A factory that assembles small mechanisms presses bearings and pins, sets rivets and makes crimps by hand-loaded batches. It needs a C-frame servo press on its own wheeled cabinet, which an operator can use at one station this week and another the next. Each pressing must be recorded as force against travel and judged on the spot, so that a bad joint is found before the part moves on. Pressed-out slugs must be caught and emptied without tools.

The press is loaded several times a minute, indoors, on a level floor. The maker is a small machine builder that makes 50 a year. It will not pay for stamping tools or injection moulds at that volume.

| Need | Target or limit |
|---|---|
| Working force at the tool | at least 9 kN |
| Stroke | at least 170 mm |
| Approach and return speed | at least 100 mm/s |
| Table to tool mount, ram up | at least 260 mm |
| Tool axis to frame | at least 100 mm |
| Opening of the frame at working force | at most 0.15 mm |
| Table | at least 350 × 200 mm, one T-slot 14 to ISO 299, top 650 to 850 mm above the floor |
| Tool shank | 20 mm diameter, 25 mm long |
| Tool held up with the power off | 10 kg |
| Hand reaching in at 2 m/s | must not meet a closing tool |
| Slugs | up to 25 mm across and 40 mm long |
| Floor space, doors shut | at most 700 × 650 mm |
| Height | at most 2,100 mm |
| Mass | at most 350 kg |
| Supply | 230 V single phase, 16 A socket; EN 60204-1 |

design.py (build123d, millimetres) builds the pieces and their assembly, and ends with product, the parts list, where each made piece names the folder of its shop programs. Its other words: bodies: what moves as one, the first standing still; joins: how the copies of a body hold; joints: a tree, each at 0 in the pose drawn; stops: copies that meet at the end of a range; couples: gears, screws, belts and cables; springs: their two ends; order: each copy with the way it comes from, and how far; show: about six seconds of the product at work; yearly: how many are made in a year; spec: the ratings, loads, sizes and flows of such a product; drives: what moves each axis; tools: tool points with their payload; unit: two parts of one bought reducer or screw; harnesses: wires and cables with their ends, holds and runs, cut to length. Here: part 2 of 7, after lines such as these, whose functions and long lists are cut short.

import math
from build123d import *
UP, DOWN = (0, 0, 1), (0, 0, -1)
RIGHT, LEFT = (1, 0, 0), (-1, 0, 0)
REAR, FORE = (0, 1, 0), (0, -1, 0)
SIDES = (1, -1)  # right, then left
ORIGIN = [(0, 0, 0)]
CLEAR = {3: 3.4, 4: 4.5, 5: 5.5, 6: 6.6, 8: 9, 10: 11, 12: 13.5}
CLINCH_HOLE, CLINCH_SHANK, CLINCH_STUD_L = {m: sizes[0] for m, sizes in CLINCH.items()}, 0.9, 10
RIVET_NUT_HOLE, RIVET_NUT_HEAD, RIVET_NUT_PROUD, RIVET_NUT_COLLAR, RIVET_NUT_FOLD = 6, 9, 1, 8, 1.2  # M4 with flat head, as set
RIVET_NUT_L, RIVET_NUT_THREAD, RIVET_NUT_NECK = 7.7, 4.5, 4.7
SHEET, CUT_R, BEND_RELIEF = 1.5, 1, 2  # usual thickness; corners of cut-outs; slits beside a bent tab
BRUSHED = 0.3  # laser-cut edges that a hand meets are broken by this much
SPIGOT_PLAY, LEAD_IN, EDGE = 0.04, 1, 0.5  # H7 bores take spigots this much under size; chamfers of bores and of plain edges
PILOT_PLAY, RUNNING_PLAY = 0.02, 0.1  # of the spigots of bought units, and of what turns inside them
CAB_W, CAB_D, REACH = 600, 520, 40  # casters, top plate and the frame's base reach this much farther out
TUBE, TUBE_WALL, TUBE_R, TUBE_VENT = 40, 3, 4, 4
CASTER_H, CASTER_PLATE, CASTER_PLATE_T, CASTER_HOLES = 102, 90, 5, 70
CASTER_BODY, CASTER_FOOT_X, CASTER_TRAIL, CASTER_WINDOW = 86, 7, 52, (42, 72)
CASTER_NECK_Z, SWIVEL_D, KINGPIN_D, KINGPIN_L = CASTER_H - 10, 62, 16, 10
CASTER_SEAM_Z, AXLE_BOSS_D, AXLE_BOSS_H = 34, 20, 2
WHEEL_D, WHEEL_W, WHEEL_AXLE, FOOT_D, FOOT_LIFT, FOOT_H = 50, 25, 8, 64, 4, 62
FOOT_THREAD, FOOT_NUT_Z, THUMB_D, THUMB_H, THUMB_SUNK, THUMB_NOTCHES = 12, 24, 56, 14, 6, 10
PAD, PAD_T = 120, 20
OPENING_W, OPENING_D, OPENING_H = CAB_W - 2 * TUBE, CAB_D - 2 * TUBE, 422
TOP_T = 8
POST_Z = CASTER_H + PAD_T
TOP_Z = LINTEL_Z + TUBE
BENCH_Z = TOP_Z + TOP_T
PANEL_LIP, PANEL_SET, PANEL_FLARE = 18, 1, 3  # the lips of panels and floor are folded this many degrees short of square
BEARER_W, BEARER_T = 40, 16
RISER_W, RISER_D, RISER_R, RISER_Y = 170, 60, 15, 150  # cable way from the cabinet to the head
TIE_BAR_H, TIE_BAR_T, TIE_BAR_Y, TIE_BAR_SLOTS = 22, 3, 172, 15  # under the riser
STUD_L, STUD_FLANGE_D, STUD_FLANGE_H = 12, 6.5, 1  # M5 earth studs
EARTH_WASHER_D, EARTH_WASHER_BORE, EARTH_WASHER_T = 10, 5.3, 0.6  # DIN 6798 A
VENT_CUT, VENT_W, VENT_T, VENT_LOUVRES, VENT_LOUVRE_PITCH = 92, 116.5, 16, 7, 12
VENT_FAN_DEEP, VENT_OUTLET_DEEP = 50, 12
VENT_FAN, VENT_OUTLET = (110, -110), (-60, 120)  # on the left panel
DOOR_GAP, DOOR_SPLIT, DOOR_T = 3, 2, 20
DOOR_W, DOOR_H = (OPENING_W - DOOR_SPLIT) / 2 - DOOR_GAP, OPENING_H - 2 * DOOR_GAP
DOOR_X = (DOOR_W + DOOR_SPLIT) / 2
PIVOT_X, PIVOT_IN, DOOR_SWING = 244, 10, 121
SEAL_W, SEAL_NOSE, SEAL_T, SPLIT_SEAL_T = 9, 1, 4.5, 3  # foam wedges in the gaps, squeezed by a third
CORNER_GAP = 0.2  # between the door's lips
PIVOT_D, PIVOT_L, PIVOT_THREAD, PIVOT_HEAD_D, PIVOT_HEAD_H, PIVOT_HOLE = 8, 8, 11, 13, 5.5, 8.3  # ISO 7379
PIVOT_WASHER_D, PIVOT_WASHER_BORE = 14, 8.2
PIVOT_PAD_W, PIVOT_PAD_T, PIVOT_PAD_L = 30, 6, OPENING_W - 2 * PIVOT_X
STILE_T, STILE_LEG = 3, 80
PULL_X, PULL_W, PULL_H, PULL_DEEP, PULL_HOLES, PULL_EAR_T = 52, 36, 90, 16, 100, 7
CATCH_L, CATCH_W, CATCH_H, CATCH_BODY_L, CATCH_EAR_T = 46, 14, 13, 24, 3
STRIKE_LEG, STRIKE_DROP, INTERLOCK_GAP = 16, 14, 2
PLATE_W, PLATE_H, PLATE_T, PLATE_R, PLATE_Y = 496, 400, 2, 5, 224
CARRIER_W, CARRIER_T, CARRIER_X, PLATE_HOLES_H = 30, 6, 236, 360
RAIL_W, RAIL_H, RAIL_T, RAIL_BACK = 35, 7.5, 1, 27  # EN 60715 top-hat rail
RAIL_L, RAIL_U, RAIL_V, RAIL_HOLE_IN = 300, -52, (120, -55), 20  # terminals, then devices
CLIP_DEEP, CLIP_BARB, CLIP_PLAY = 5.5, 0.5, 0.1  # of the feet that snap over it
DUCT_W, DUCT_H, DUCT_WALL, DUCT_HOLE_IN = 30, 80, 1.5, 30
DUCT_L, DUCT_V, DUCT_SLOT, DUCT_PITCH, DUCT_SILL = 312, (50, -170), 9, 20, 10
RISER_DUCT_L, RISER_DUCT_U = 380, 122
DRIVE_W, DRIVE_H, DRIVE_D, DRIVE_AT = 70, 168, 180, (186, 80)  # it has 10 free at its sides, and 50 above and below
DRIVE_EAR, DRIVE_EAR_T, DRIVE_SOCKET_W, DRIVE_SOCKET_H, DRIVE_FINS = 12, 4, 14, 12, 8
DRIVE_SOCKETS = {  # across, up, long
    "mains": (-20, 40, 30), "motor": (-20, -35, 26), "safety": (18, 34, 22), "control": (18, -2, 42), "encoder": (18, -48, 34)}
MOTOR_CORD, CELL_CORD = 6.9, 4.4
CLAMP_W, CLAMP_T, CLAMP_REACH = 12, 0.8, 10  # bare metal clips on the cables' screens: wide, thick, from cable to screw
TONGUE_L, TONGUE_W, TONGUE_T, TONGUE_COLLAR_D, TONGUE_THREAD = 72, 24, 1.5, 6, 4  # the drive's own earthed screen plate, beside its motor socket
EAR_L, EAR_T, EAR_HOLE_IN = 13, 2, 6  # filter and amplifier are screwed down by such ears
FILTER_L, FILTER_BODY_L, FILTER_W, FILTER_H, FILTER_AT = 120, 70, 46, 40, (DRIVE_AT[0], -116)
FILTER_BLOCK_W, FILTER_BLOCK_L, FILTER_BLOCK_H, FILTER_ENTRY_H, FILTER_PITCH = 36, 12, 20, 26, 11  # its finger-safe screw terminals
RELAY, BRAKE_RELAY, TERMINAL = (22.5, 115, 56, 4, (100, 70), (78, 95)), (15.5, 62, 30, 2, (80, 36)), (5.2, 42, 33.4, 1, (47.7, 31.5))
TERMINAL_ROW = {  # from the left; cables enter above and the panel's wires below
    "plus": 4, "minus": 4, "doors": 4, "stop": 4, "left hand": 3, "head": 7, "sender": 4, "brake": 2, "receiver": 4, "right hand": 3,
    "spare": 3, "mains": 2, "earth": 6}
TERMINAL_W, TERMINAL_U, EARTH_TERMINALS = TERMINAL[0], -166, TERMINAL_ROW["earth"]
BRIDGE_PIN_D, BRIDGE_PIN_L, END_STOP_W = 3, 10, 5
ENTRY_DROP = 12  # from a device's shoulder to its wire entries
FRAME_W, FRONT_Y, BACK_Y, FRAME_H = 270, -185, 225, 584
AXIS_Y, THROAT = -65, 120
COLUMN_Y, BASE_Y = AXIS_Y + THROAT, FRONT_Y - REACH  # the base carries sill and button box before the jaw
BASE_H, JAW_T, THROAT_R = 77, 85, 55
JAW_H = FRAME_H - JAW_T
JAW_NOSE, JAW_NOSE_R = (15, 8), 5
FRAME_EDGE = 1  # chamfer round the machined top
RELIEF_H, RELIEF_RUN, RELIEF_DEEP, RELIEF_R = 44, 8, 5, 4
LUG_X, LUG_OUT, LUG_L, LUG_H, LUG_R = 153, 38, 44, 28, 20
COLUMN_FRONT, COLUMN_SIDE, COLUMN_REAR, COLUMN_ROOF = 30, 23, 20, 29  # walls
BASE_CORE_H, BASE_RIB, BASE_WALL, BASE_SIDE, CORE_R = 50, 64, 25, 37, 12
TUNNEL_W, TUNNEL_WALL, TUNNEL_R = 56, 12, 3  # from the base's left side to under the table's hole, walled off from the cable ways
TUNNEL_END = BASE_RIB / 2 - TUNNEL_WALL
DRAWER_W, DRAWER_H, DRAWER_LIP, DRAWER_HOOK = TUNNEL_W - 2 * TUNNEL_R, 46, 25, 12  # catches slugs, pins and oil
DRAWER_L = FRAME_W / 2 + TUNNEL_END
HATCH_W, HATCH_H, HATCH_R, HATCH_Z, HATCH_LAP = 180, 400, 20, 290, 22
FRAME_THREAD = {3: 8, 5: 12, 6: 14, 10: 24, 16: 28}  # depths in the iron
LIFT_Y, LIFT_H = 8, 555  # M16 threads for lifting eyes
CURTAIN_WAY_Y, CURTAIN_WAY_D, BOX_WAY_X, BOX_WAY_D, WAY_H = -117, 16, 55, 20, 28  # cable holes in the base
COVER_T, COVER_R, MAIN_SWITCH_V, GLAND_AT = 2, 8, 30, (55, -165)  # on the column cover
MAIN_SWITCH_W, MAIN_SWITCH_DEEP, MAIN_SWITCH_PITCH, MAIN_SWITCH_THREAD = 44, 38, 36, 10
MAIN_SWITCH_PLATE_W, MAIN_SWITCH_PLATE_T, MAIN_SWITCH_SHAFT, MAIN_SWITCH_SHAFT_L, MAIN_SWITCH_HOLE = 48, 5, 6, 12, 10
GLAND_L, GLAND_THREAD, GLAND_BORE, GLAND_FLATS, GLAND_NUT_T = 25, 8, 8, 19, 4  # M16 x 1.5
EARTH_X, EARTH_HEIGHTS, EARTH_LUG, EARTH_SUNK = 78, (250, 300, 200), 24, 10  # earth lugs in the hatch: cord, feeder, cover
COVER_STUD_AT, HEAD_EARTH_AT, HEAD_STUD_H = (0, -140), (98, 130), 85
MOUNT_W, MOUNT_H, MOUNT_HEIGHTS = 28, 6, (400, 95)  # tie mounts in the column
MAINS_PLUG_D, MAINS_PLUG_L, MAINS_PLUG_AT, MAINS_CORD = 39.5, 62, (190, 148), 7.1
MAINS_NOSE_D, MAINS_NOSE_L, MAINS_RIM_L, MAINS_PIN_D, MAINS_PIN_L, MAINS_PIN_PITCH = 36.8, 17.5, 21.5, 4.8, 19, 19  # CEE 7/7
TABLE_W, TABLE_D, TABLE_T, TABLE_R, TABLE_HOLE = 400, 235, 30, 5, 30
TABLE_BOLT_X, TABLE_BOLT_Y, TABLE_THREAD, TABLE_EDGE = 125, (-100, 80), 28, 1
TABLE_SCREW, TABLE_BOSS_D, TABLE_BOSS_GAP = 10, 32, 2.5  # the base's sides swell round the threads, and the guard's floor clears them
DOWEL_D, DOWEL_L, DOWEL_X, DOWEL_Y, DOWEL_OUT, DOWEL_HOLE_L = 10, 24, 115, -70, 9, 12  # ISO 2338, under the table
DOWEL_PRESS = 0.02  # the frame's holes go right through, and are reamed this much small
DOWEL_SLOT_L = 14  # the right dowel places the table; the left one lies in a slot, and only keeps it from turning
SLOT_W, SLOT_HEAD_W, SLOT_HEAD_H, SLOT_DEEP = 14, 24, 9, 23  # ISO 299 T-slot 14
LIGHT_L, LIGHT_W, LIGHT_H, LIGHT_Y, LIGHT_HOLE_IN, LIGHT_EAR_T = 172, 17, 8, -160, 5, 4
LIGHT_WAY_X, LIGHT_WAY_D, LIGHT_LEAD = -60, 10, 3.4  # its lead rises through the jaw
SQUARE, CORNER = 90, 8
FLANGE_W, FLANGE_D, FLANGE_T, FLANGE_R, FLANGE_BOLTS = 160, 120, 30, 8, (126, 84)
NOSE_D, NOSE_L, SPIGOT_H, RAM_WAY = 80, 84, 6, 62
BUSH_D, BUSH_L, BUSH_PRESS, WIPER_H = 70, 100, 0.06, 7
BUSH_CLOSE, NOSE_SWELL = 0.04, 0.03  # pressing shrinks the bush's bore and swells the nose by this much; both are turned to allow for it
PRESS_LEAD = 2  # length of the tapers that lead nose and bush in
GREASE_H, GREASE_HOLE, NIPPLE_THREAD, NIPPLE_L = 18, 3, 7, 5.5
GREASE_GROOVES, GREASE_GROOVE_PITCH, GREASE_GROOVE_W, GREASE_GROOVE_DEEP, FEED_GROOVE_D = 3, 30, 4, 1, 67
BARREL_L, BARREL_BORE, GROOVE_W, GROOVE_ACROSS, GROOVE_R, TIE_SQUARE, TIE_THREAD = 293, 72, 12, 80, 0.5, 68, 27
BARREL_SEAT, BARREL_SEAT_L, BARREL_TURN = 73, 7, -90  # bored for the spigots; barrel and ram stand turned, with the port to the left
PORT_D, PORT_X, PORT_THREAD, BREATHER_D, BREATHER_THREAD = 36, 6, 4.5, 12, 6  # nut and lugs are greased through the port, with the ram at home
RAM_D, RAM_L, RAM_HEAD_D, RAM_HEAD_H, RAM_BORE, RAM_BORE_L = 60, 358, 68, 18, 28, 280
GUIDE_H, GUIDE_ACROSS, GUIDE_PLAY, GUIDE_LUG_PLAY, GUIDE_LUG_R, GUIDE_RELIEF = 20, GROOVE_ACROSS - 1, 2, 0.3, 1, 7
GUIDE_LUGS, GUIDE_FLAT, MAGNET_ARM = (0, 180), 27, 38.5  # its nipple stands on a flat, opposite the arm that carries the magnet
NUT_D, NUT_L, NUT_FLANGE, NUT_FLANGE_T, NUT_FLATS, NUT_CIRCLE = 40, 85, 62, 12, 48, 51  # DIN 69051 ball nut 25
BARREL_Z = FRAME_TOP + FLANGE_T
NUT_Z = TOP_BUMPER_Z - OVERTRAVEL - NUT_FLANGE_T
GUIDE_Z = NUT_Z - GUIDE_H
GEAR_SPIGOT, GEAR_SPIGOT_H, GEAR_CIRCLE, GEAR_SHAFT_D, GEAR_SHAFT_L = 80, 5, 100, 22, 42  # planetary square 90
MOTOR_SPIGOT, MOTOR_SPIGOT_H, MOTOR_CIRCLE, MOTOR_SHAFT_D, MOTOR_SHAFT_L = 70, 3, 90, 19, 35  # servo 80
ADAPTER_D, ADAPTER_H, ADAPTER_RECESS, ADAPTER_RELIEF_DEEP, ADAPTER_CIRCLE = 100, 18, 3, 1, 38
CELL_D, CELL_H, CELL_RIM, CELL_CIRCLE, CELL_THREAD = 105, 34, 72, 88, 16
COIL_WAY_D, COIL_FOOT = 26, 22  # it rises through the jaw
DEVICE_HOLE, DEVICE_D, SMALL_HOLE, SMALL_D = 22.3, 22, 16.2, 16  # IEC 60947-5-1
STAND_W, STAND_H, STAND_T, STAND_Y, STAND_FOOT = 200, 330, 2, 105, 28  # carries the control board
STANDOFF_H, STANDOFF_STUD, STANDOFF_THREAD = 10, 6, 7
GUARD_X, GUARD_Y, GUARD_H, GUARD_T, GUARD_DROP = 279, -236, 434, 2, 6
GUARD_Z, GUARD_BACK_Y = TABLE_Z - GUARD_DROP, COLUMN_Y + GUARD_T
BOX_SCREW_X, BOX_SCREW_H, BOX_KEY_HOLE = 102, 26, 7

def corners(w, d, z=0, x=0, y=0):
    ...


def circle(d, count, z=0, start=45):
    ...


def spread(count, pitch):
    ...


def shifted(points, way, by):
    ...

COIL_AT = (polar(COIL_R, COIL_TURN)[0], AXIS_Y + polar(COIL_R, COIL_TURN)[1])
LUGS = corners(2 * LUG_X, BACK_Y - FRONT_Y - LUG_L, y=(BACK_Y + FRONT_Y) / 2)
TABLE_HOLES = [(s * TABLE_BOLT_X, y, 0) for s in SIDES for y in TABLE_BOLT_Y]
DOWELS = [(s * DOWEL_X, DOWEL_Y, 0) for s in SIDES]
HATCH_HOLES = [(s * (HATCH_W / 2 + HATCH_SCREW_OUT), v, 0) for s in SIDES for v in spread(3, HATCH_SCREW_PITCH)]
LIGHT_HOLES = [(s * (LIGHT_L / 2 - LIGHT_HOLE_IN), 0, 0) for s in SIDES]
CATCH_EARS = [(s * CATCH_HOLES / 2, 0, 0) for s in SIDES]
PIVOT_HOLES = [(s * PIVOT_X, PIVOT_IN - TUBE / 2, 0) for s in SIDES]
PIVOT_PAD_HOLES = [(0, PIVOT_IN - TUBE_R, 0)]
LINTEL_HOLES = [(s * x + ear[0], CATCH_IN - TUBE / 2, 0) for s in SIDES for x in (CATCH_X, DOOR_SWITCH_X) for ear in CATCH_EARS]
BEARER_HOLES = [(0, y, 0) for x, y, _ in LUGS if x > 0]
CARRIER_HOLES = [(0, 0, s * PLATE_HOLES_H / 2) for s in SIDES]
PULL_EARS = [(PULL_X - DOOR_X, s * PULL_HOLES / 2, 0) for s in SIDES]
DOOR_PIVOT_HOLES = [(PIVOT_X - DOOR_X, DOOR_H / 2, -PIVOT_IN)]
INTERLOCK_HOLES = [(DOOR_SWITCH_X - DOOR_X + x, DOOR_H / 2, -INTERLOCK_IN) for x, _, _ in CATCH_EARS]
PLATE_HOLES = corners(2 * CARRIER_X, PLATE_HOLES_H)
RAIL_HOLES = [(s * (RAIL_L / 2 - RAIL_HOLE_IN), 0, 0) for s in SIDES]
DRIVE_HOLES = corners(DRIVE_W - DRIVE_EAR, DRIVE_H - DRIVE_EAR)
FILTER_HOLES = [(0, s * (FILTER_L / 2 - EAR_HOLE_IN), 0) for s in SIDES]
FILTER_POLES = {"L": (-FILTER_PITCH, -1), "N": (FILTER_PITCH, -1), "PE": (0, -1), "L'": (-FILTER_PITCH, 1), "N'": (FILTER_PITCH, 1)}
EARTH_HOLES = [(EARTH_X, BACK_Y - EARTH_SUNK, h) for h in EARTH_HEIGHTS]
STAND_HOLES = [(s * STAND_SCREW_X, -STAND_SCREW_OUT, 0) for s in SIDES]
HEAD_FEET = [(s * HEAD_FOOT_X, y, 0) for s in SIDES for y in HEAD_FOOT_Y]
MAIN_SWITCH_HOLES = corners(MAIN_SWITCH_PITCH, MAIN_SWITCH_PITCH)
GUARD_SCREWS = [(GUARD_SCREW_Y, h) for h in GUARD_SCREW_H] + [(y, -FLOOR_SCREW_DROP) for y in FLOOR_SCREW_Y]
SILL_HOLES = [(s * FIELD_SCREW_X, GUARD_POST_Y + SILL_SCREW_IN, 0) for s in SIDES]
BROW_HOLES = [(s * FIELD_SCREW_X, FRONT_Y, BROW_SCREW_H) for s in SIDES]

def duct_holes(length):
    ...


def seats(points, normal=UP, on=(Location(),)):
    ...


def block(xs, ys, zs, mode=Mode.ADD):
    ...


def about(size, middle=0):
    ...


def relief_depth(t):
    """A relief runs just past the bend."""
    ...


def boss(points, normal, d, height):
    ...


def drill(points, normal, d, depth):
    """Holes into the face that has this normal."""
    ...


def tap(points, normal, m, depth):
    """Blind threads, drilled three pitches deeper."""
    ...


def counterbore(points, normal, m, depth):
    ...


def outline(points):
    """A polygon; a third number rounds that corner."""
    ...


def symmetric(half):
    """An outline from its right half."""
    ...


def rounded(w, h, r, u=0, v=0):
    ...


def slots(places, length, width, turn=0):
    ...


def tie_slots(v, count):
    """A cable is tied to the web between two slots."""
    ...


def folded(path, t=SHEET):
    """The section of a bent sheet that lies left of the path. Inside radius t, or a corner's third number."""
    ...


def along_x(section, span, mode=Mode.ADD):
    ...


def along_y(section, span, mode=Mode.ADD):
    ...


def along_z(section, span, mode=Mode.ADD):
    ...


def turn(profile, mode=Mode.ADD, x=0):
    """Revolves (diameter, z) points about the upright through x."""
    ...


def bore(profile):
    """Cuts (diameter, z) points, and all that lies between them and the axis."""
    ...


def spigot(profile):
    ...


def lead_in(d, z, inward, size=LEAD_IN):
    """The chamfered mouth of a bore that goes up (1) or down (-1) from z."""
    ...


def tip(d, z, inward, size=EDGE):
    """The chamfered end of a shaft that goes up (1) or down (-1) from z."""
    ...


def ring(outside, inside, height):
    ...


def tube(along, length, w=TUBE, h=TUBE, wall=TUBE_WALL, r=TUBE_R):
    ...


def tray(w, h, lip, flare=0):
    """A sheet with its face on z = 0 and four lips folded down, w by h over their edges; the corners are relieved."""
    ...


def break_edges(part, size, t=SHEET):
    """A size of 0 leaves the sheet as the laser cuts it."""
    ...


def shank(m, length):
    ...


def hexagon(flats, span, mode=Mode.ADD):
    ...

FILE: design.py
def make_rivet_nut():
    fold, thread = -GUARD_T - RIVET_NUT_FOLD, RIVET_NUT_THREAD - RIVET_NUT_L
    with BuildPart() as part:
        spigot([(RIVET_NUT_HEAD, RIVET_NUT_PROUD), (RIVET_NUT_HEAD, 0), (RIVET_NUT_HOLE, 0), (RIVET_NUT_HOLE, -GUARD_T), (RIVET_NUT_COLLAR, -GUARD_T),
                (RIVET_NUT_COLLAR, fold), (RIVET_NUT_HOLE, fold), (RIVET_NUT_HOLE, -RIVET_NUT_L)])
        bore([(RIVET_NUT_NECK, RIVET_NUT_PROUD), (RIVET_NUT_NECK, thread), (4, thread), (4, -RIVET_NUT_L)])
    return part.part


def make_earth_stud():  # ISO 13918 PT M5 x 12
    with BuildPart() as part:
        boss(ORIGIN, UP, STUD_FLANGE_D, STUD_FLANGE_H)
        spigot([*tip(5, STUD_L, -1), (5, 0)])
    return part.part


def make_lock_washer():
    return ring(EARTH_WASHER_D, EARTH_WASHER_BORE, EARTH_WASHER_T)


def make_standoff():
    with BuildPart() as part:
        shank(3, STANDOFF_STUD)
        hexagon(5.5, (0, STANDOFF_H))
        drill([(0, 0, STANDOFF_H)], UP, 3, STANDOFF_THREAD)
    return part.part


def make_grease_nipple():  # DIN 71412 A M6
    with BuildPart() as part:
        shank(6, NIPPLE_L)
        hexagon(7, (0, 3))
        turn([(0, 3), (5.5, 3), (4.2, 5.5), (6.5, 7.5), (4, 10), (0, 10)])
        drill([(0, 0, -NIPPLE_L)], DOWN, 2.5, 12)  # up to its ball
    return part.part


def make_dowel():  # ISO 2338
    with BuildPart() as part:
        spigot(tip(DOWEL_D, 0, 1, LEAD_IN) + tip(DOWEL_D, DOWEL_L, -1, LEAD_IN)[::-1])
    return part.part


def make_grommet(hole, eye, panel):
    with BuildPart() as part:
        turn([(eye, 2), (hole + 4, 2, 1.5), (hole + 4, 0), (hole, 0), (hole, -panel), (hole + 4, -panel),
              (hole, -panel - 2), (eye, -panel - 2)])
    return part.part


# ================================================================ cabinet
def make_post():
    with BuildPart() as part:
        tube(along_z, TOP_Z - POST_Z)
        drill(ORIGIN, RIGHT, TUBE_VENT, TUBE / 2)  # vent, behind the panel's lip
    return part.part


def make_side_rail():
    with BuildPart() as part:
        tube(along_y, OPENING_D)
        drill(ORIGIN, RIGHT, TUBE_VENT, TUBE / 2)  # vent
    return part.part


def make_rear_rail():
    with BuildPart() as part:
        tube(along_x, OPENING_W)
        drill(ORIGIN, REAR, TUBE_VENT, TUBE / 2)  # vent
    return part.part


def make_sill_rail():
    with BuildPart() as part:
        tube(along_x, OPENING_W)
        drill(shifted(PIVOT_HOLES, UP, TUBE / 2), UP, 6, TUBE_WALL)
    return part.part


def make_lintel_rail():
    with BuildPart() as part:
        tube(along_x, OPENING_W)
        drill(shifted(PIVOT_HOLES, DOWN, TUBE / 2), DOWN, 6, TUBE_WALL)
        drill(shifted(LINTEL_HOLES, DOWN, TUBE / 2), DOWN, 3, TUBE_WALL)
    return part.part


def make_pivot_pad():  # welded into a rail's mouth and tapped with it
    with BuildPart() as part:
        block(about(PIVOT_PAD_L), (0, PIVOT_PAD_W), (0, PIVOT_PAD_T))
        drill(PIVOT_PAD_HOLES, DOWN, 6, PIVOT_PAD_T)
    return part.part


def make_corner_pad():
    with BuildPart() as part:
        along_z(rounded(PAD, PAD, TUBE_R), (0, PAD_T))
        drill(corners(CASTER_HOLES, CASTER_HOLES), DOWN, 8, PAD_T)
    return part.part


def make_top_plate(edge=BRUSHED):
    with BuildPart() as part:
        along_z(rounded(CAB_W, CAB_D + REACH, TUBE_R, v=-REACH / 2), (0, TOP_T))  # its front carries the button box's feet
        along_z(rounded(RISER_W, RISER_D, RISER_R, v=RISER_Y), (0, TOP_T), Mode.SUBTRACT)
        break_edges(part, edge, TOP_T)
        drill(LUGS, DOWN, CLEAR[12], TOP_T)
    return part.part


def make_bearer():  # takes the press's bolts under the top plate
    with BuildPart() as part:
        block(about(BEARER_W), about(OPENING_D), (-BEARER_T, 0))
        drill(BEARER_HOLES, UP, 12, BEARER_T)
    return part.part


def make_plate_carrier():
    with BuildPart() as part:
        block(about(CARRIER_W), (0, CARRIER_T), about(OPENING_H))
        drill(CARRIER_HOLES, FORE, 6, CARRIER_T)
    return part.part


def make_tie_bar():
    with BuildPart() as part:
        block(about(2 * LUG_X - BEARER_W), (0, TIE_BAR_T), about(TIE_BAR_H))
        along_y(tie_slots(0, TIE_BAR_SLOTS), (0, TIE_BAR_T), Mode.SUBTRACT)
    return part.part


def panel(w, h):
    """Its face is 2 smaller than its opening in the welded frame, and goes in first; tapped home, the open lips close on the tubes."""
    tray(w, h, PANEL_LIP, PANEL_FLARE)


def make_side_panel():
    with BuildPart() as part:
        panel(OPENING_D, OPENING_H)
    return part.part


def make_vent_panel():
    with BuildPart() as part:
        panel(OPENING_D, OPENING_H)
        for place in (VENT_FAN, VENT_OUTLET):
            along_z(rounded(VENT_CUT, VENT_CUT, CUT_R, *place), (-SHEET, 0), Mode.SUBTRACT)
    return part.part


def make_rear_panel():
    with BuildPart() as part:
        panel(OPENING_W, OPENING_H)
    return part.part


def make_cabinet_floor(edge=BRUSHED):
    with BuildPart() as part:
        panel(OPENING_W, OPENING_D)
        break_edges(part, edge)
    return part.part


def make_door(edge=BRUSHED):
    """The left door is the right one turned over, so both lips have the same holes."""
    x, y, ears = DOOR_W / 2, DOOR_H / 2, (-DOOR_T, -relief_depth(SHEET))
    with BuildPart() as part:
        tray(DOOR_W, DOOR_H, DOOR_T)
        for s in SIDES:  # the lips run on and close the corners for the seals; the reliefs are then welded up and ground
            block((s * (x - SHEET), s * x), about(DOOR_H), ears)
            block(about(DOOR_W - 2 * (SHEET + CORNER_GAP)), (s * (y - SHEET), s * y), ears)
        along_z(rounded(PULL_W, PULL_H, CUT_R, PULL_X - DOOR_X), (-SHEET, 0), Mode.SUBTRACT)
        if edge:  # the fingers pass this rim on their way into the pull
            chamfer(part.faces().sort_by(Axis.Z)[-1].inner_wires()[0].edges(), edge)
        drill(PULL_EARS, UP, CLEAR[3], SHEET)
        drill(DOOR_PIVOT_HOLES, REAR, PIVOT_HOLE, DOOR_H)
        drill(INTERLOCK_HOLES, REAR, 3, DOOR_H)
    return part.part


def make_door_stile():  # spot welded inside the hinge side; its legs double the lips round the pivots
    x, y = DOOR_W / 2 - SHEET, DOOR_H / 2 - SHEET
    with BuildPart() as part:
        along_z(folded([(x - STILE_LEG, -y), (x, -y), (x, y), (x - STILE_LEG, y)], STILE_T), (-DOOR_T, -2 * SHEET))
        drill(DOOR_PIVOT_HOLES, REAR, PIVOT_HOLE, DOOR_H)
    return part.part


def make_door_strike():  # spot welded under the door's top lip
    with BuildPart() as part:
        along_x(folded([(0, -STRIKE_DROP), (0, 0), (-STRIKE_LEG, 0)]), about(CATCH_L))
    return part.part


def make_door_seal():  # stuck round the doorway, mitred, and snipped round the pivots; the doors' lips ride up its slope
    with BuildPart() as part:
        block(about(OPENING_W), about(OPENING_H), (-DOOR_T, SEAL_W - DOOR_T))
        for t, z in ((SEAL_T, -DOOR_T), (SEAL_NOSE, SEAL_W - DOOR_T)):
            with BuildSketch(Plane.XY.offset(z)):
                Rectangle(OPENING_W - 2 * t, OPENING_H - 2 * t)
        loft(mode=Mode.SUBTRACT)
        drill([(s * PIVOT_X, OPENING_H / 2, -PIVOT_IN) for s in SIDES], REAR, PIVOT_WASHER_D, OPENING_H)
    return part.part


def make_split_seal():  # on the right door's meeting lip; it slopes both ways, so either door may shut last
    with BuildPart() as part:
        along_y(symmetric([(SEAL_W / 2, 0), (SEAL_W / 2, SEAL_NOSE), (SEAL_NOSE, SPLIT_SEAL_T)]), about(DOOR_H))
    return part.part


def make_door_pivot():  # M6 shoulder screw
    top = PIVOT_L + PIVOT_HEAD_H
    with BuildPart() as part:
        shank(6, PIVOT_THREAD)
        spigot([*tip(PIVOT_HEAD_D, top, -1), (PIVOT_HEAD_D, PIVOT_L), (PIVOT_D, PIVOT_L), (PIVOT_D, 0)])
        hexagon(4, (top - 3.3, top), Mode.SUBTRACT)
    return part.part


def make_door_pull():
    """A pocket that fills the door's cut-out from behind, with a finger lip on one side."""
    with BuildPart() as part:
        along_z(rounded(PULL_W - 0.4, PULL_H - 0.4, 1), (-PULL_DEEP, 0))
        along_z(rounded(PULL_W + 6, PULL_HOLES + 12, 4), (-SHEET - PULL_EAR_T, -SHEET))
        along_z(rounded(PULL_W - 4, PULL_H - 4, 2), (2 - PULL_DEEP, -2), Mode.SUBTRACT)
        along_z(rounded(PULL_W - 10, PULL_H - 4, 2, 3), (-2, 0), Mode.SUBTRACT)
        drill([(0, y, -SHEET) for _, y, _ in PULL_EARS], UP, 3, PULL_EAR_T)
    return part.part


def make_door_catch():  # the door switch and its magnet have the same case
    with BuildPart() as part:
        block(about(CATCH_L), (1 - CATCH_W / 2, CATCH_W / 2), (0, CATCH_EAR_T))
        block(about(CATCH_BODY_L), about(CATCH_W), (0, CATCH_H))
        drill(CATCH_EARS, DOWN, CLEAR[3], CATCH_EAR_T)
    return part.part


def make_filter_grille(depth):
    with BuildPart() as part:
        along_z(rounded(VENT_W, VENT_W, 6), (0, VENT_T))
        along_z(slots([(0, v) for v in spread(VENT_LOUVRES, VENT_LOUVRE_PITCH)], VENT_CUT, 6), (VENT_T / 2, VENT_T), Mode.SUBTRACT)
        along_z(rounded(VENT_CUT - 0.4, VENT_CUT - 0.4, 3), (-depth, 0))
        barb = VENT_CUT / 2 + 0.5
        along_y(outline([(barb, -SHEET), (-barb, -SHEET), (1 - barb, -7), (barb - 1, -7)]), about(20))
        along_z(rounded(VENT_CUT - 4, VENT_CUT - 4, 2), (-depth, -1), Mode.SUBTRACT)
        if depth == VENT_FAN_DEEP:
            boss(ORIGIN, DOWN, 80, depth)  # the fan
    return part.part


def make_caster_plate():
    with BuildPart() as part:
        along_z(rounded(CASTER_PLATE, CASTER_PLATE, 9), (CASTER_H - CASTER_PLATE_T, CASTER_H))
        boss([(0, 0, CASTER_H)], DOWN, SWIVEL_D, CASTER_H - CASTER_NECK_Z)
        boss([(0, 0, CASTER_NECK_Z)], DOWN, KINGPIN_D, KINGPIN_L)
        drill(corners(CASTER_HOLES, CASTER_HOLES, CASTER_H), UP, CLEAR[8], CASTER_PLATE_T)
    return part.part


def make_caster_body():
    """A bell over the foot, with a window each side for the thumb wheel and a fork for the wheel."""
    axle, neck = (-CASTER_TRAIL, WHEEL_W / 2 + 8, WHEEL_D / 2), CASTER_NECK_Z
    sill, lintel = CASTER_WINDOW
    with BuildPart() as part:
        turn([(0, 13), (CASTER_BODY - 4, 13, 3), (CASTER_BODY, sill), (CASTER_BODY - 4, lintel + 3, 2), (0, lintel + 3)], x=CASTER_FOOT_X)
        turn([(0, CASTER_SEAM_Z), (CASTER_BODY, CASTER_SEAM_Z), (CASTER_BODY, CASTER_SEAM_Z + 1), (0, CASTER_SEAM_Z + 1)], x=CASTER_FOOT_X)  # the die's seam
        turn([(0, lintel), (68, lintel), (66, neck, 4), (0, neck)])
        along_y(outline([(0, lintel), (CASTER_FOOT_X + 34, lintel), (CASTER_FOOT_X + 28, lintel + 7, 4), (0, neck - 2)]), about(36))
        along_y(outline([(-20, 13), (-CASTER_TRAIL - 15, 13, 10), (-CASTER_TRAIL + 2, lintel + 2, 14), (-20, lintel + 4)]), about(2 * axle[1]))
        boss(shifted([axle], REAR, AXLE_BOSS_H), FORE, AXLE_BOSS_D, 2 * (axle[1] + AXLE_BOSS_H))
        for s in SIDES:
            window = [(-24, 0), (-24, s * 16), (-18, s * 50), (CASTER_FOOT_X + 60, s * 50), (CASTER_FOOT_X + 40, s * 20),
                      (CASTER_FOOT_X + 26, s * 18), (CASTER_FOOT_X + 31, 0)]
            along_z(outline(window), CASTER_WINDOW, Mode.SUBTRACT)
        drill([(-CASTER_TRAIL, WHEEL_W / 2 + 0.5, WHEEL_D / 2)], REAR, WHEEL_D + 3, WHEEL_W + 1)
        drill([(CASTER_FOOT_X, 0, FOOT_NUT_Z)], UP, FOOT_D + 2, FOOT_NUT_Z)
        drill([(CASTER_FOOT_X, 0, sill)], UP, THUMB_D + 4, THUMB_SUNK)
        drill([(CASTER_FOOT_X, 0, sill)], UP, FOOT_THREAD, sill)
        drill([(0, 0, neck)], UP, KINGPIN_D + RUNNING_PLAY, KINGPIN_L + 0.5)
        boss([axle], FORE, WHEEL_AXLE, 2 * axle[1])
        for s in SIDES:  # the axle's hollow ends
            drill([(axle[0], s * (axle[1] + AXLE_BOSS_H), axle[2])], (0, s, 0), WHEEL_AXLE, AXLE_BOSS_H + 1)
    return part.part


def make_caster_wheel():
    with BuildPart() as part:
        turn([(0, -WHEEL_W / 2), (WHEEL_D, -WHEEL_W / 2, 3), (WHEEL_D, WHEEL_W / 2, 3), (0, WHEEL_W / 2)])
        drill([(0, 0, WHEEL_W / 2)], UP, WHEEL_AXLE + RUNNING_PLAY, WHEEL_W)
    return part.part


def make_caster_foot():
    with BuildPart() as part:
        spigot([(FOOT_D, 0, 2), (FOOT_D, FOOT_NUT_Z - FOOT_LIFT)])
        boss(ORIGIN, UP, FOOT_THREAD, FOOT_H)
    return part.part


def make_caster_thumb_wheel():
    with BuildPart() as part:
        boss(ORIGIN, UP, THUMB_D, THUMB_H)
        drill(ORIGIN, DOWN, FOOT_THREAD, THUMB_H)
        drill(circle(THUMB_D + 2, THUMB_NOTCHES), DOWN, 10, THUMB_H)
    return part.part


# ================================================================ switchgear
RAILS = [(RAIL_U, v, 0) for v in RAIL_V]
DUCTS = [(RAIL_U, v, 0) for v in DUCT_V]
RISER_DUCT = Location((RISER_DUCT_U, 0, 0), (0, 0, 90))
GEAR_SCREWS = [  # every M4 screw on the mounting plate, at the face that it bears on
    *seats(shifted(RAIL_HOLES, UP, RAIL_T), on=seats(RAILS)),
    *seats(shifted(duct_holes(DUCT_L), UP, DUCT_WALL), on=seats(DUCTS)),
    *seats(shifted(duct_holes(RISER_DUCT_L), UP, DUCT_WALL), on=[RISER_DUCT]),
    *seats(shifted(DRIVE_HOLES, UP, DRIVE_EAR_T), on=[Pos(*DRIVE_AT)]),
    *seats(shifted(FILTER_HOLES, UP, EAR_T), on=[Pos(*FILTER_AT)]),
]
GEAR_NUTS = [(place.position.X, place.position.Y, 0) for place in GEAR_SCREWS]


def make_mounting_plate():
    with BuildPart() as part:
        along_z(rounded(PLATE_W, PLATE_H, PLATE_R), (-PLATE_T, 0))
        drill(PLATE_HOLES, UP, CLEAR[6], PLATE_T)
        drill(GEAR_NUTS, UP, CLINCH_HOLE[4], PLATE_T)
    return part.part


def make_din_rail():
    with BuildPart() as part:
        back, lip = RAIL_BACK / 2, RAIL_W / 2
        along_x(symmetric([(back, 0), (back, RAIL_H - RAIL_T), (lip, RAIL_H - RAIL_T), (lip, RAIL_H), (back - RAIL_T, RAIL_H), (back - RAIL_T, RAIL_T)]),
                about(RAIL_L))
        drill(RAIL_HOLES, DOWN, CLEAR[4], RAIL_T)
    return part.part


def rail_foot(w):
    lip = RAIL_W / 2
    half = [(lip + CLIP_PLAY, 0), (lip + CLIP_PLAY, -RAIL_T), (lip - CLIP_BARB, -RAIL_T), (lip + CLIP_BARB, -CLIP_DEEP)]
    along_x(symmetric(half), about(w), Mode.SUBTRACT)


def make_end_stop():
    with BuildPart() as part:
        along_x(symmetric([(22, -CLIP_DEEP), (22, 12), (10, 28, 2)]), about(END_STOP_W))
        rail_foot(END_STOP_W)
    return part.part


def make_rail_device(w, depth, nose, poles, *tiers):
    """A module that clips over the rail's lips; z = 0 is the rail's face, and wires enter above and below."""
    across, size = spread(poles, w / poles), min(0.6 * w / poles, 6)
    with BuildPart() as part:
        for h, shoulder in tiers:
            block(about(w), about(h), (-CLIP_DEEP, shoulder))
        block(about(w), about(nose), (0, depth))
        rail_foot(w)
        for (h, shoulder), (step, _) in zip(tiers, [*tiers[1:], (nose, depth)]):
            for s in SIDES:
                drill([(x, s * h / 2, shoulder - ENTRY_DROP) for x in across], (0, s, 0), size, 6)
                drill([(x, s * (h + step) / 4, shoulder) for x in across], UP, size, 4)
    return part.part


def make_terminal():
    body = make_rail_device(*TERMINAL)
    with BuildPart() as part:
        add(body)
        drill([(0, 0, TERMINAL[1])], UP, BRIDGE_PIN_D, BRIDGE_PIN_L)
    return part.part


def make_terminal_bridge():
    """It plugs into the faces of four terminals; its origin lies on the first."""
    pins = [(k * TERMINAL_W, 0, 0) for k in range(TERMINAL_ROW["plus"])]
    with BuildPart() as part:
        block((-2.4, pins[-1][0] + 2.4), about(4), (0, 5))
        boss(pins, DOWN, BRIDGE_PIN_D, BRIDGE_PIN_L - 1)
    return part.part


def make_duct(length, mouths=()):
    """Its fingers are broken out where another duct meets it."""
    with BuildPart() as part:
        a = DUCT_W / 2
        half = [(a, 0), (a, DUCT_H - 5), (a - 0.6, DUCT_H - 5), (a - 0.6, DUCT_H - 2), (a, DUCT_H - 2), (a - 0.6, DUCT_H),
                (a - DUCT_WALL, DUCT_H), (a - DUCT_WALL, DUCT_WALL)]
        along_x(symmetric(half), about(length))
        with Locations((0, 0, DUCT_H)):
            with GridLocations(DUCT_PITCH, 0, length // DUCT_PITCH, 1):
                Box(DUCT_SLOT, DUCT_W, 2 * (DUCT_H - DUCT_SILL), mode=Mode.SUBTRACT)
        for x in mouths:
            block(about(DUCT_PITCH + DUCT_SLOT, x), (0, a), (DUCT_WALL, DUCT_H), Mode.SUBTRACT)
        drill(duct_holes(length), DOWN, CLEAR[4], DUCT_WALL)
    return part.part


def make_duct_lid(length):
    with BuildPart() as part:
        a = DUCT_W / 2
        half = [(a + 0.1, 0), (a + 0.1, -2), (a - 0.5, -2), (a + 0.1, -4.5), (a + 1.1, -4.5), (a + 1.1, 1.2)]
        along_x(symmetric(half), about(length))
    return part.part


def make_servo_drive():
    front = DRIVE_D - DRIVE_SOCKET_H
    with BuildPart() as part:
        block(about(DRIVE_W), about(DRIVE_H), (0, DRIVE_EAR_T))
        block(about(DRIVE_W), about(DRIVE_H - 2 * DRIVE_EAR), (0, front))
        with Locations((0, 0, 29)):
            with GridLocations(8, 0, DRIVE_FINS, 1):
                Box(5, DRIVE_H, 42, mode=Mode.SUBTRACT)  # heat sink
        for x, y, length in DRIVE_SOCKETS.values():
            block(about(DRIVE_SOCKET_W, x), about(length, y), (front, DRIVE_D))
        block(about(32, 14), about(14, 58), (front - 1, DRIVE_D), Mode.SUBTRACT)  # display
        drill(DRIVE_HOLES, DOWN, 5, DRIVE_EAR_T)
    return part.part


def make_drive_screen_plate():
    """Its origin lies under the middle of the clip, and the drive toward -y; it is joggled round the plug."""
    root, back = CLAMP_W / 2 - TONGUE_L, CLAMP_T + MOTOR_CORD / 2 - DRIVE_SOCKET_W / 2 - 2
    with BuildPart() as part:
        along_x(folded([(CLAMP_W / 2, 0), (-CLAMP_W, 0), (back - CLAMP_W, back), (root, back)], TONGUE_T), about(TONGUE_W, CLAMP_REACH / 2))
        boss([(CLAMP_REACH, 0, 0)], DOWN, TONGUE_COLLAR_D, TONGUE_THREAD)
        drill([(CLAMP_REACH, 0, 0)], UP, 4, TONGUE_THREAD)
    return part.part


def make_screen_clamp(cord):  # it closes on the braid, where a ring of the jacket is cut away and copper tape wound on
    eye = (0, CLAMP_W / 2, CLAMP_T + cord / 2)
    with BuildPart() as part:
        boss([eye], FORE, cord + 2 * CLAMP_T, CLAMP_W)
        block((0, CLAMP_REACH + CLAMP_W / 2), about(CLAMP_W), (0, 2 * CLAMP_T))
        drill([eye], REAR, cord, CLAMP_W)
        drill([(CLAMP_REACH, 0, 0)], DOWN, CLEAR[4], 2 * CLAMP_T)
    return part.part


def filter_core(mode=Mode.ADD):
    """Potted in the can; its ends stand out of it."""
    for w, length in ((FILTER_BLOCK_W, FILTER_BODY_L + 2 * FILTER_BLOCK_L), (FILTER_W - 2 * EAR_T, FILTER_BODY_L - 2 * EAR_T)):
        block(about(w), about(length), about(FILTER_BLOCK_H, FILTER_ENTRY_H), mode)


def make_mains_filter():
    with BuildPart() as part:
        block(about(30), about(FILTER_L), (0, EAR_T))
        along_z(rounded(FILTER_W, FILTER_BODY_L, 3), (0, FILTER_H))
        filter_core(Mode.SUBTRACT)
        drill(FILTER_HOLES, DOWN, CLEAR[4], EAR_T)
    return part.part


def make_filter_terminal_block():
    end = FILTER_BODY_L / 2 + FILTER_BLOCK_L
    with BuildPart() as part:
        filter_core()
        for x, s in FILTER_POLES.values():
            drill([(x, s * end, FILTER_ENTRY_H)], (0, s, 0), 5, 6)  # wire entry
            drill([(x, s * (end - FILTER_BLOCK_L / 2), FILTER_ENTRY_H + FILTER_BLOCK_H / 2)], UP, 5, 4)  # its sunk screw
    return part.part

# ================================================================ frame and table
FRAME_HOLES = [  # places, their face's normal, diameter, depth
    (LUGS, DOWN, CLEAR[12], LUG_H),
    ([(0, AXIS_Y, BASE_CORE_H)], DOWN, TABLE_HOLE, BASE_H - BASE_CORE_H),
    ([(*COIL_AT, FRAME_H)], UP, COIL_WAY_D, JAW_T + THROAT_R / 2),
    ([(LIGHT_WAY_X, LIGHT_Y, FRAME_H)], UP, LIGHT_WAY_D, JAW_T + 5),
    ([(s * BOX_WAY_X, BASE_Y, WAY_H) for s in SIDES], FORE, BOX_WAY_D, BASE_WALL + 1),
    *[([(s * FRAME_W / 2, CURTAIN_WAY_Y, WAY_H)], (s, 0, 0), CURTAIN_WAY_D, BASE_SIDE + CORE_R / 2) for s in SIDES],
]
FRAME_THREADS = [(places, normal, m, FRAME_THREAD[m]) for places, normal, m in (
    (corners(*FLANGE_BOLTS, FRAME_H, y=AXIS_Y), UP, 10),
    (shifted([*HEAD_FEET, *shifted(STAND_HOLES, REAR, STAND_Y), (*HEAD_EARTH_AT, 0)], UP, FRAME_H), UP, 5),
    ([(s * BOX_SCREW_X, BASE_Y, BOX_SCREW_H) for s in SIDES], FORE, 6),
    (shifted(SILL_HOLES, UP, BASE_H), UP, 5),
    (shifted(BROW_HOLES, UP, GUARD_Z + GUARD_H + GUARD_T - BENCH_Z), FORE, 5),
    *[([(s * FRAME_W / 2, LIFT_Y, LIFT_H)], (s, 0, 0), 16) for s in SIDES],
    *[([(s * FRAME_W / 2, y, GUARD_Z - BENCH_Z + h) for y, h in GUARD_SCREWS], (s, 0, 0), 5) for s in SIDES],
    ([(x, BACK_Y, HATCH_Z + v) for x, v, _ in HATCH_HOLES], REAR, 5),
    (EARTH_HOLES, REAR, 5))]
LIGHT_THREADS = ([(x, LIGHT_Y, JAW_H) for x, _, _ in LIGHT_HOLES], DOWN, 3, FRAME_THREAD[3])
SOLE_HOLES, SOLE_DOWELS = shifted(TABLE_HOLES, REAR, AXIS_Y), shifted(DOWELS, REAR, AXIS_Y)  # cut from below


def base_core(xs, ys, r, stock):
    """A pocket in the base, open to the sole."""
    with BuildPart() as part:
        block(xs, ys, (-r - stock, BASE_CORE_H))
        fillet(part.edges(), r)
    return part.part


def frame_casting(stock=0):
    """Its origin lies on its sole, over the cabinet's middle; the sole, the table's seat and the top are cast with stock."""
    half, relief_y, top = FRAME_W / 2, COLUMN_Y + RELIEF_DEEP, FRAME_H + stock
    core_y = (COLUMN_Y + COLUMN_FRONT, BACK_Y - COLUMN_REAR)
    with BuildPart() as column_core:
        block(about(FRAME_W - 2 * COLUMN_SIDE), core_y, (-CORE_R - stock, FRAME_H - COLUMN_ROOF))
        fillet(column_core.edges(), CORE_R)
    side, front, rear, walls = half - BASE_SIDE, BASE_Y + BASE_WALL, sum(core_y) / 2, about(TUNNEL_W + 2 * TUNNEL_WALL, AXIS_Y)
    base_cores = [base_core(xs, ys, r, stock) for xs, ys, r in (
        ((-side, side), (front, walls[0]), CORE_R), ((BASE_RIB / 2, side), (front, rear), CORE_R),  # the cables' way: across the front, and back on the right
        ((-side, -BASE_RIB / 2), (walls[1], rear), CORE_R), ((-half - CORE_R, TUNNEL_END), about(TUNNEL_W, AXIS_Y), TUNNEL_R))]
    with BuildPart() as part:
        along_x(outline([
            (BASE_Y, -stock), (BACK_Y, -stock), (BACK_Y, top), (FRONT_Y, top), (FRONT_Y, JAW_H + JAW_NOSE[1], JAW_NOSE_R),
            (FRONT_Y + JAW_NOSE[0], JAW_H, JAW_NOSE_R), (COLUMN_Y, JAW_H, THROAT_R), (COLUMN_Y, BASE_H + RELIEF_H + RELIEF_RUN),
            (relief_y, BASE_H + RELIEF_H), (relief_y, BASE_H + stock, RELIEF_R), (BASE_Y, BASE_H + stock)]), about(FRAME_W))
        for y in (FRONT_Y + LUG_L / 2, BACK_Y - LUG_L / 2):
            along_z(rounded(FRAME_W + 2 * LUG_OUT, LUG_L, LUG_R, v=y), (-stock, LUG_H))
        boss(shifted(SOLE_HOLES, DOWN, stock), UP, TABLE_BOSS_D, BASE_H + 2 * stock)
        add(column_core.part, mode=Mode.SUBTRACT)
        add(base_cores, mode=Mode.SUBTRACT)
        along_y(rounded(HATCH_W, HATCH_H, HATCH_R, v=HATCH_Z), (core_y[1] - 1, BACK_Y), Mode.SUBTRACT)
        along_y(slots([(HATCH_W / 2, h) for h in EARTH_HEIGHTS], 2 * EARTH_LUG, EARTH_LUG), (core_y[1], BACK_Y - EARTH_SUNK))
        along_z(rounded(RISER_W, RISER_D, RISER_R, v=RISER_Y), (FRAME_H - COLUMN_ROOF - 1, top), Mode.SUBTRACT)
        drill([(0, AXIS_Y, top)], UP, NOSE_D - 2 * stock, JAW_T + stock)
    return part.part


def make_frame():
    casting = frame_casting()
    with BuildPart() as part:
        add(casting)
        chamfer(part.faces().sort_by(Axis.Z)[-1].outer_wire().edges(), FRAME_EDGE)
        for hole in FRAME_HOLES:
            drill(*hole)
        for thread in [*FRAME_THREADS, LIGHT_THREADS]:
            tap(*thread)
        drill(SOLE_HOLES, DOWN, TABLE_SCREW, BASE_H)
        drill(SOLE_HOLES, DOWN, CLEAR[TABLE_SCREW], BASE_H - TABLE_THREAD)
        drill(SOLE_DOWELS, DOWN, DOWEL_D - DOWEL_PRESS, BASE_H)
        drill(SOLE_DOWELS, DOWN, CLEAR[10], BASE_H - TABLE_THREAD)
        drill([(0, AXIS_Y, FRAME_H)], UP, NOSE_D + 2 * LEAD_IN, LEAD_IN)  # clears the root of the flange's nose
    return part.part


def make_scrap_drawer(edge=BRUSHED):  # back, floor, front and pull in one strip; it slides on the bench
    pull = -DRAWER_L - DRAWER_LIP
    with BuildPart() as part:
        along_y(folded([(pull, DRAWER_H - DRAWER_HOOK), (pull, DRAWER_H - SHEET), (-DRAWER_L, DRAWER_H - SHEET), (-DRAWER_L, 0), (0, 0), (0, DRAWER_H)]),
                about(DRAWER_W - 2 * SHEET))
        break_edges(part, edge)
    return part.part


def make_drawer_side(edge=BRUSHED):  # welded on all round, so that the drawer holds oil
    with BuildPart() as part:
        along_y(outline([(-DRAWER_L, DRAWER_H), (-DRAWER_L, 0, 2 * SHEET), (0, 0, 2 * SHEET), (0, DRAWER_H)]), about(SHEET))
        break_edges(part, edge)
    return part.part


def dowel_slot():
    return slots(DOWELS[1:], DOWEL_SLOT_L, DOWEL_D + PILOT_PLAY)


def make_table():
    slot = dowel_slot()
    with BuildPart() as part:
        along_z(rounded(TABLE_W, TABLE_D, TABLE_R), (0, TABLE_T))
        chamfer(part.edges().group_by(Axis.Z)[-1], TABLE_EDGE)
        floor = TABLE_T - SLOT_DEEP
        block(about(TABLE_W), about(SLOT_W), (floor, TABLE_T), Mode.SUBTRACT)
        block(about(TABLE_W), about(SLOT_HEAD_W), (floor, floor + SLOT_HEAD_H), Mode.SUBTRACT)
        drill(ORIGIN, DOWN, TABLE_HOLE, TABLE_T)
        counterbore(shifted(TABLE_HOLES, UP, TABLE_T), UP, TABLE_SCREW, TABLE_T)
        drill(DOWELS[:1], DOWN, DOWEL_D, DOWEL_HOLE_L)
        along_z(slot, (0, DOWEL_HOLE_L), Mode.SUBTRACT)
    return part.part


def make_column_cover(edge=BRUSHED):
    with BuildPart() as part:
        along_z(rounded(HATCH_W + 2 * HATCH_LAP, HATCH_H + 2 * HATCH_LAP, COVER_R), (-COVER_T, 0))
        break_edges(part, edge, COVER_T)
        drill(HATCH_HOLES, UP, CLEAR[5], COVER_T)
        drill(shifted(MAIN_SWITCH_HOLES, REAR, MAIN_SWITCH_V), UP, CLEAR[4], COVER_T)
        drill([(0, MAIN_SWITCH_V, 0)], UP, MAIN_SWITCH_HOLE, COVER_T)
        drill([(*GLAND_AT, 0)], UP, SMALL_HOLE, COVER_T)
    return part.part


def make_main_switch_body():
    with BuildPart() as part:
        along_z(rounded(MAIN_SWITCH_W, MAIN_SWITCH_W, 2), (-COVER_T - MAIN_SWITCH_DEEP, -COVER_T))
        drill(shifted(MAIN_SWITCH_HOLES, DOWN, COVER_T), UP, 4, MAIN_SWITCH_THREAD)
        drill([(0, 0, -COVER_T)], UP, MAIN_SWITCH_SHAFT + RUNNING_PLAY, MAIN_SWITCH_SHAFT_L)
    return part.part


def make_main_switch_plate():
    with BuildPart() as part:
        along_z(rounded(MAIN_SWITCH_PLATE_W, MAIN_SWITCH_PLATE_W, 3), (0, MAIN_SWITCH_PLATE_T))
        drill(MAIN_SWITCH_HOLES, DOWN, CLEAR[4], MAIN_SWITCH_PLATE_T)
        drill(ORIGIN, DOWN, MAIN_SWITCH_SHAFT + RUNNING_PLAY, MAIN_SWITCH_PLATE_T)
    return part.part


def make_main_switch_knob():
    with BuildPart() as part:
        spigot([(MAIN_SWITCH_SHAFT, -MAIN_SWITCH_SHAFT_L), (MAIN_SWITCH_SHAFT, MAIN_SWITCH_PLATE_T), (30, MAIN_SWITCH_PLATE_T), (28, 12)])
        along_z(rounded(9, 38, 4), (8, 27))
        drill([(4.5, 11, 20)], RIGHT, 7, 9)  # for a padlock
    return part.part


def make_cord_gland():  # M16 x 1.5
    with BuildPart() as part:
        spigot([(SMALL_D, -GLAND_THREAD), (SMALL_D, 6), (21, 6), (21, GLAND_L, 5)])
        hexagon(GLAND_FLATS, (0, 3.5))
        drill([(0, 0, GLAND_L)], UP, GLAND_BORE, GLAND_L + GLAND_THREAD)
    return part.part


def make_gland_nut():  # also on the computer button
    with BuildPart() as part:
        hexagon(GLAND_FLATS, (0, GLAND_NUT_T))
        drill(ORIGIN, DOWN, SMALL_D, GLAND_NUT_T)
    return part.part


def make_mains_plug():
    """CEE 7/7; its face lies on z = 0 and the cord leaves along z."""
    with BuildPart() as part:
        spigot([(MAINS_NOSE_D, 0), (MAINS_NOSE_D, MAINS_NOSE_L), (MAINS_PLUG_D, MAINS_NOSE_L), (MAINS_PLUG_D, MAINS_RIM_L)])
        for s in SIDES:
            block((s * 16, s * 20), about(5.4), (0, MAINS_NOSE_L), Mode.SUBTRACT)  # guide grooves
            block(about(9), (s * 15.2, s * 20), (0, MAINS_NOSE_L), Mode.SUBTRACT)  # earth channels
        loft([Pos(0, 0, MAINS_RIM_L) * Face(Wire.make_circle(MAINS_PLUG_D / 2)), Pos(0, 0, 38) * rounded(22, 15, 6)])
        turn([(0, 38), (14, 38), (MAINS_CORD + 3, MAINS_PLUG_L), (0, MAINS_PLUG_L)])
    return part.part


def make_mains_pin():
    with BuildPart() as part:
        spigot([(MAINS_PIN_D, -MAINS_PIN_L, 1.7), (MAINS_PIN_D, 0)])
    return part.part


def make_tie_mount():
    with BuildPart() as part:
        along_z(rounded(MOUNT_W, MOUNT_W, 3), (0, 2))
        block(about(9), about(12), (0, MOUNT_H))
        block(about(9), about(5.5), (2, MOUNT_H - 1.5), Mode.SUBTRACT)
    return part.part


def make_work_light():
    with BuildPart() as part:
        along_x(outline([(-LIGHT_W / 2, 0), (LIGHT_W / 2, 0), (LIGHT_W / 2, LIGHT_H, 3), (-LIGHT_W / 2, LIGHT_H, 3)]), about(LIGHT_L))
        block(about(LIGHT_L - 22), about(10), (LIGHT_H - 0.5, LIGHT_H), Mode.SUBTRACT)  # diffuser
        drill(LIGHT_HOLES, DOWN, CLEAR[3], LIGHT_H)
        drill(shifted(LIGHT_HOLES, UP, LIGHT_H), UP, 6.5, LIGHT_H - LIGHT_EAR_T)
    return part.part


# ================================================================ electric cylinder
# Turned outlines are (diameter, z) points, from the free end or the mouth inward.
FLANGE_TOP, BUSH_SEAT_Z = FLANGE_T + SPIGOT_H, WIPER_H + BUSH_L - NOSE_L
FLANGE_NOSE = [(NOSE_D - 2 * LEAD_IN, -NOSE_L), *((NOSE_D - SPIGOT_PLAY - NOSE_SWELL, z) for z in (PRESS_LEAD - NOSE_L, 0))]
FLANGE_SPIGOT = [*tip(BARREL_SEAT - SPIGOT_PLAY, FLANGE_TOP, -1), (BARREL_SEAT - SPIGOT_PLAY, FLANGE_T)]
FLANGE_BORE = [*lead_in(BUSH_D, -NOSE_L, 1), (BUSH_D, BUSH_SEAT_Z), (RAM_WAY, BUSH_SEAT_Z), (RAM_WAY, FLANGE_TOP)]
FLANGE_NIPPLE = [(-FLANGE_W / 2, 0, GREASE_H)]
NUT_NIPPLE, GUIDE_NIPPLE = (0, -NUT_FLATS / 2, NUT_FLANGE_T / 2), (0, -GUIDE_FLAT, GUIDE_H / 2)
TIE_HOLES = corners(TIE_SQUARE, TIE_SQUARE)
GEAR_HOLES, MOTOR_HOLES = circle(GEAR_CIRCLE, 4), circle(MOTOR_CIRCLE, 4)
RAM_END_HOLES, CELL_HOLES = circle(ADAPTER_CIRCLE, 4), circle(CELL_CIRCLE, 8)

BUSH_FEED_Z = GREASE_H + NOSE_L - WIPER_H
BUSH_OUTSIDE = [(BUSH_D - 2 * EDGE, BUSH_L), (BUSH_D + BUSH_PRESS, BUSH_L - PRESS_LEAD), (BUSH_D + BUSH_PRESS, 0)]
BUSH_BORE = [(RAM_D + 2 * LEAD_IN, BUSH_L), *((RAM_D + BUSH_CLOSE, z) for z in (BUSH_L - PRESS_LEAD, 0))]
BUSH_GROOVES = [BUSH_FEED_Z - k * GREASE_GROOVE_PITCH for k in range(GREASE_GROOVES)]
BUSH_FEEDS = (90, 270)

PORT_Z = (NUT_Z + NUT_NIPPLE[2] + GUIDE_Z + GUIDE_NIPPLE[2]) / 2  # midway between the two nipples
BARREL_PORT = (PORT_X, -SQUARE / 2, PORT_Z - BARREL_Z)
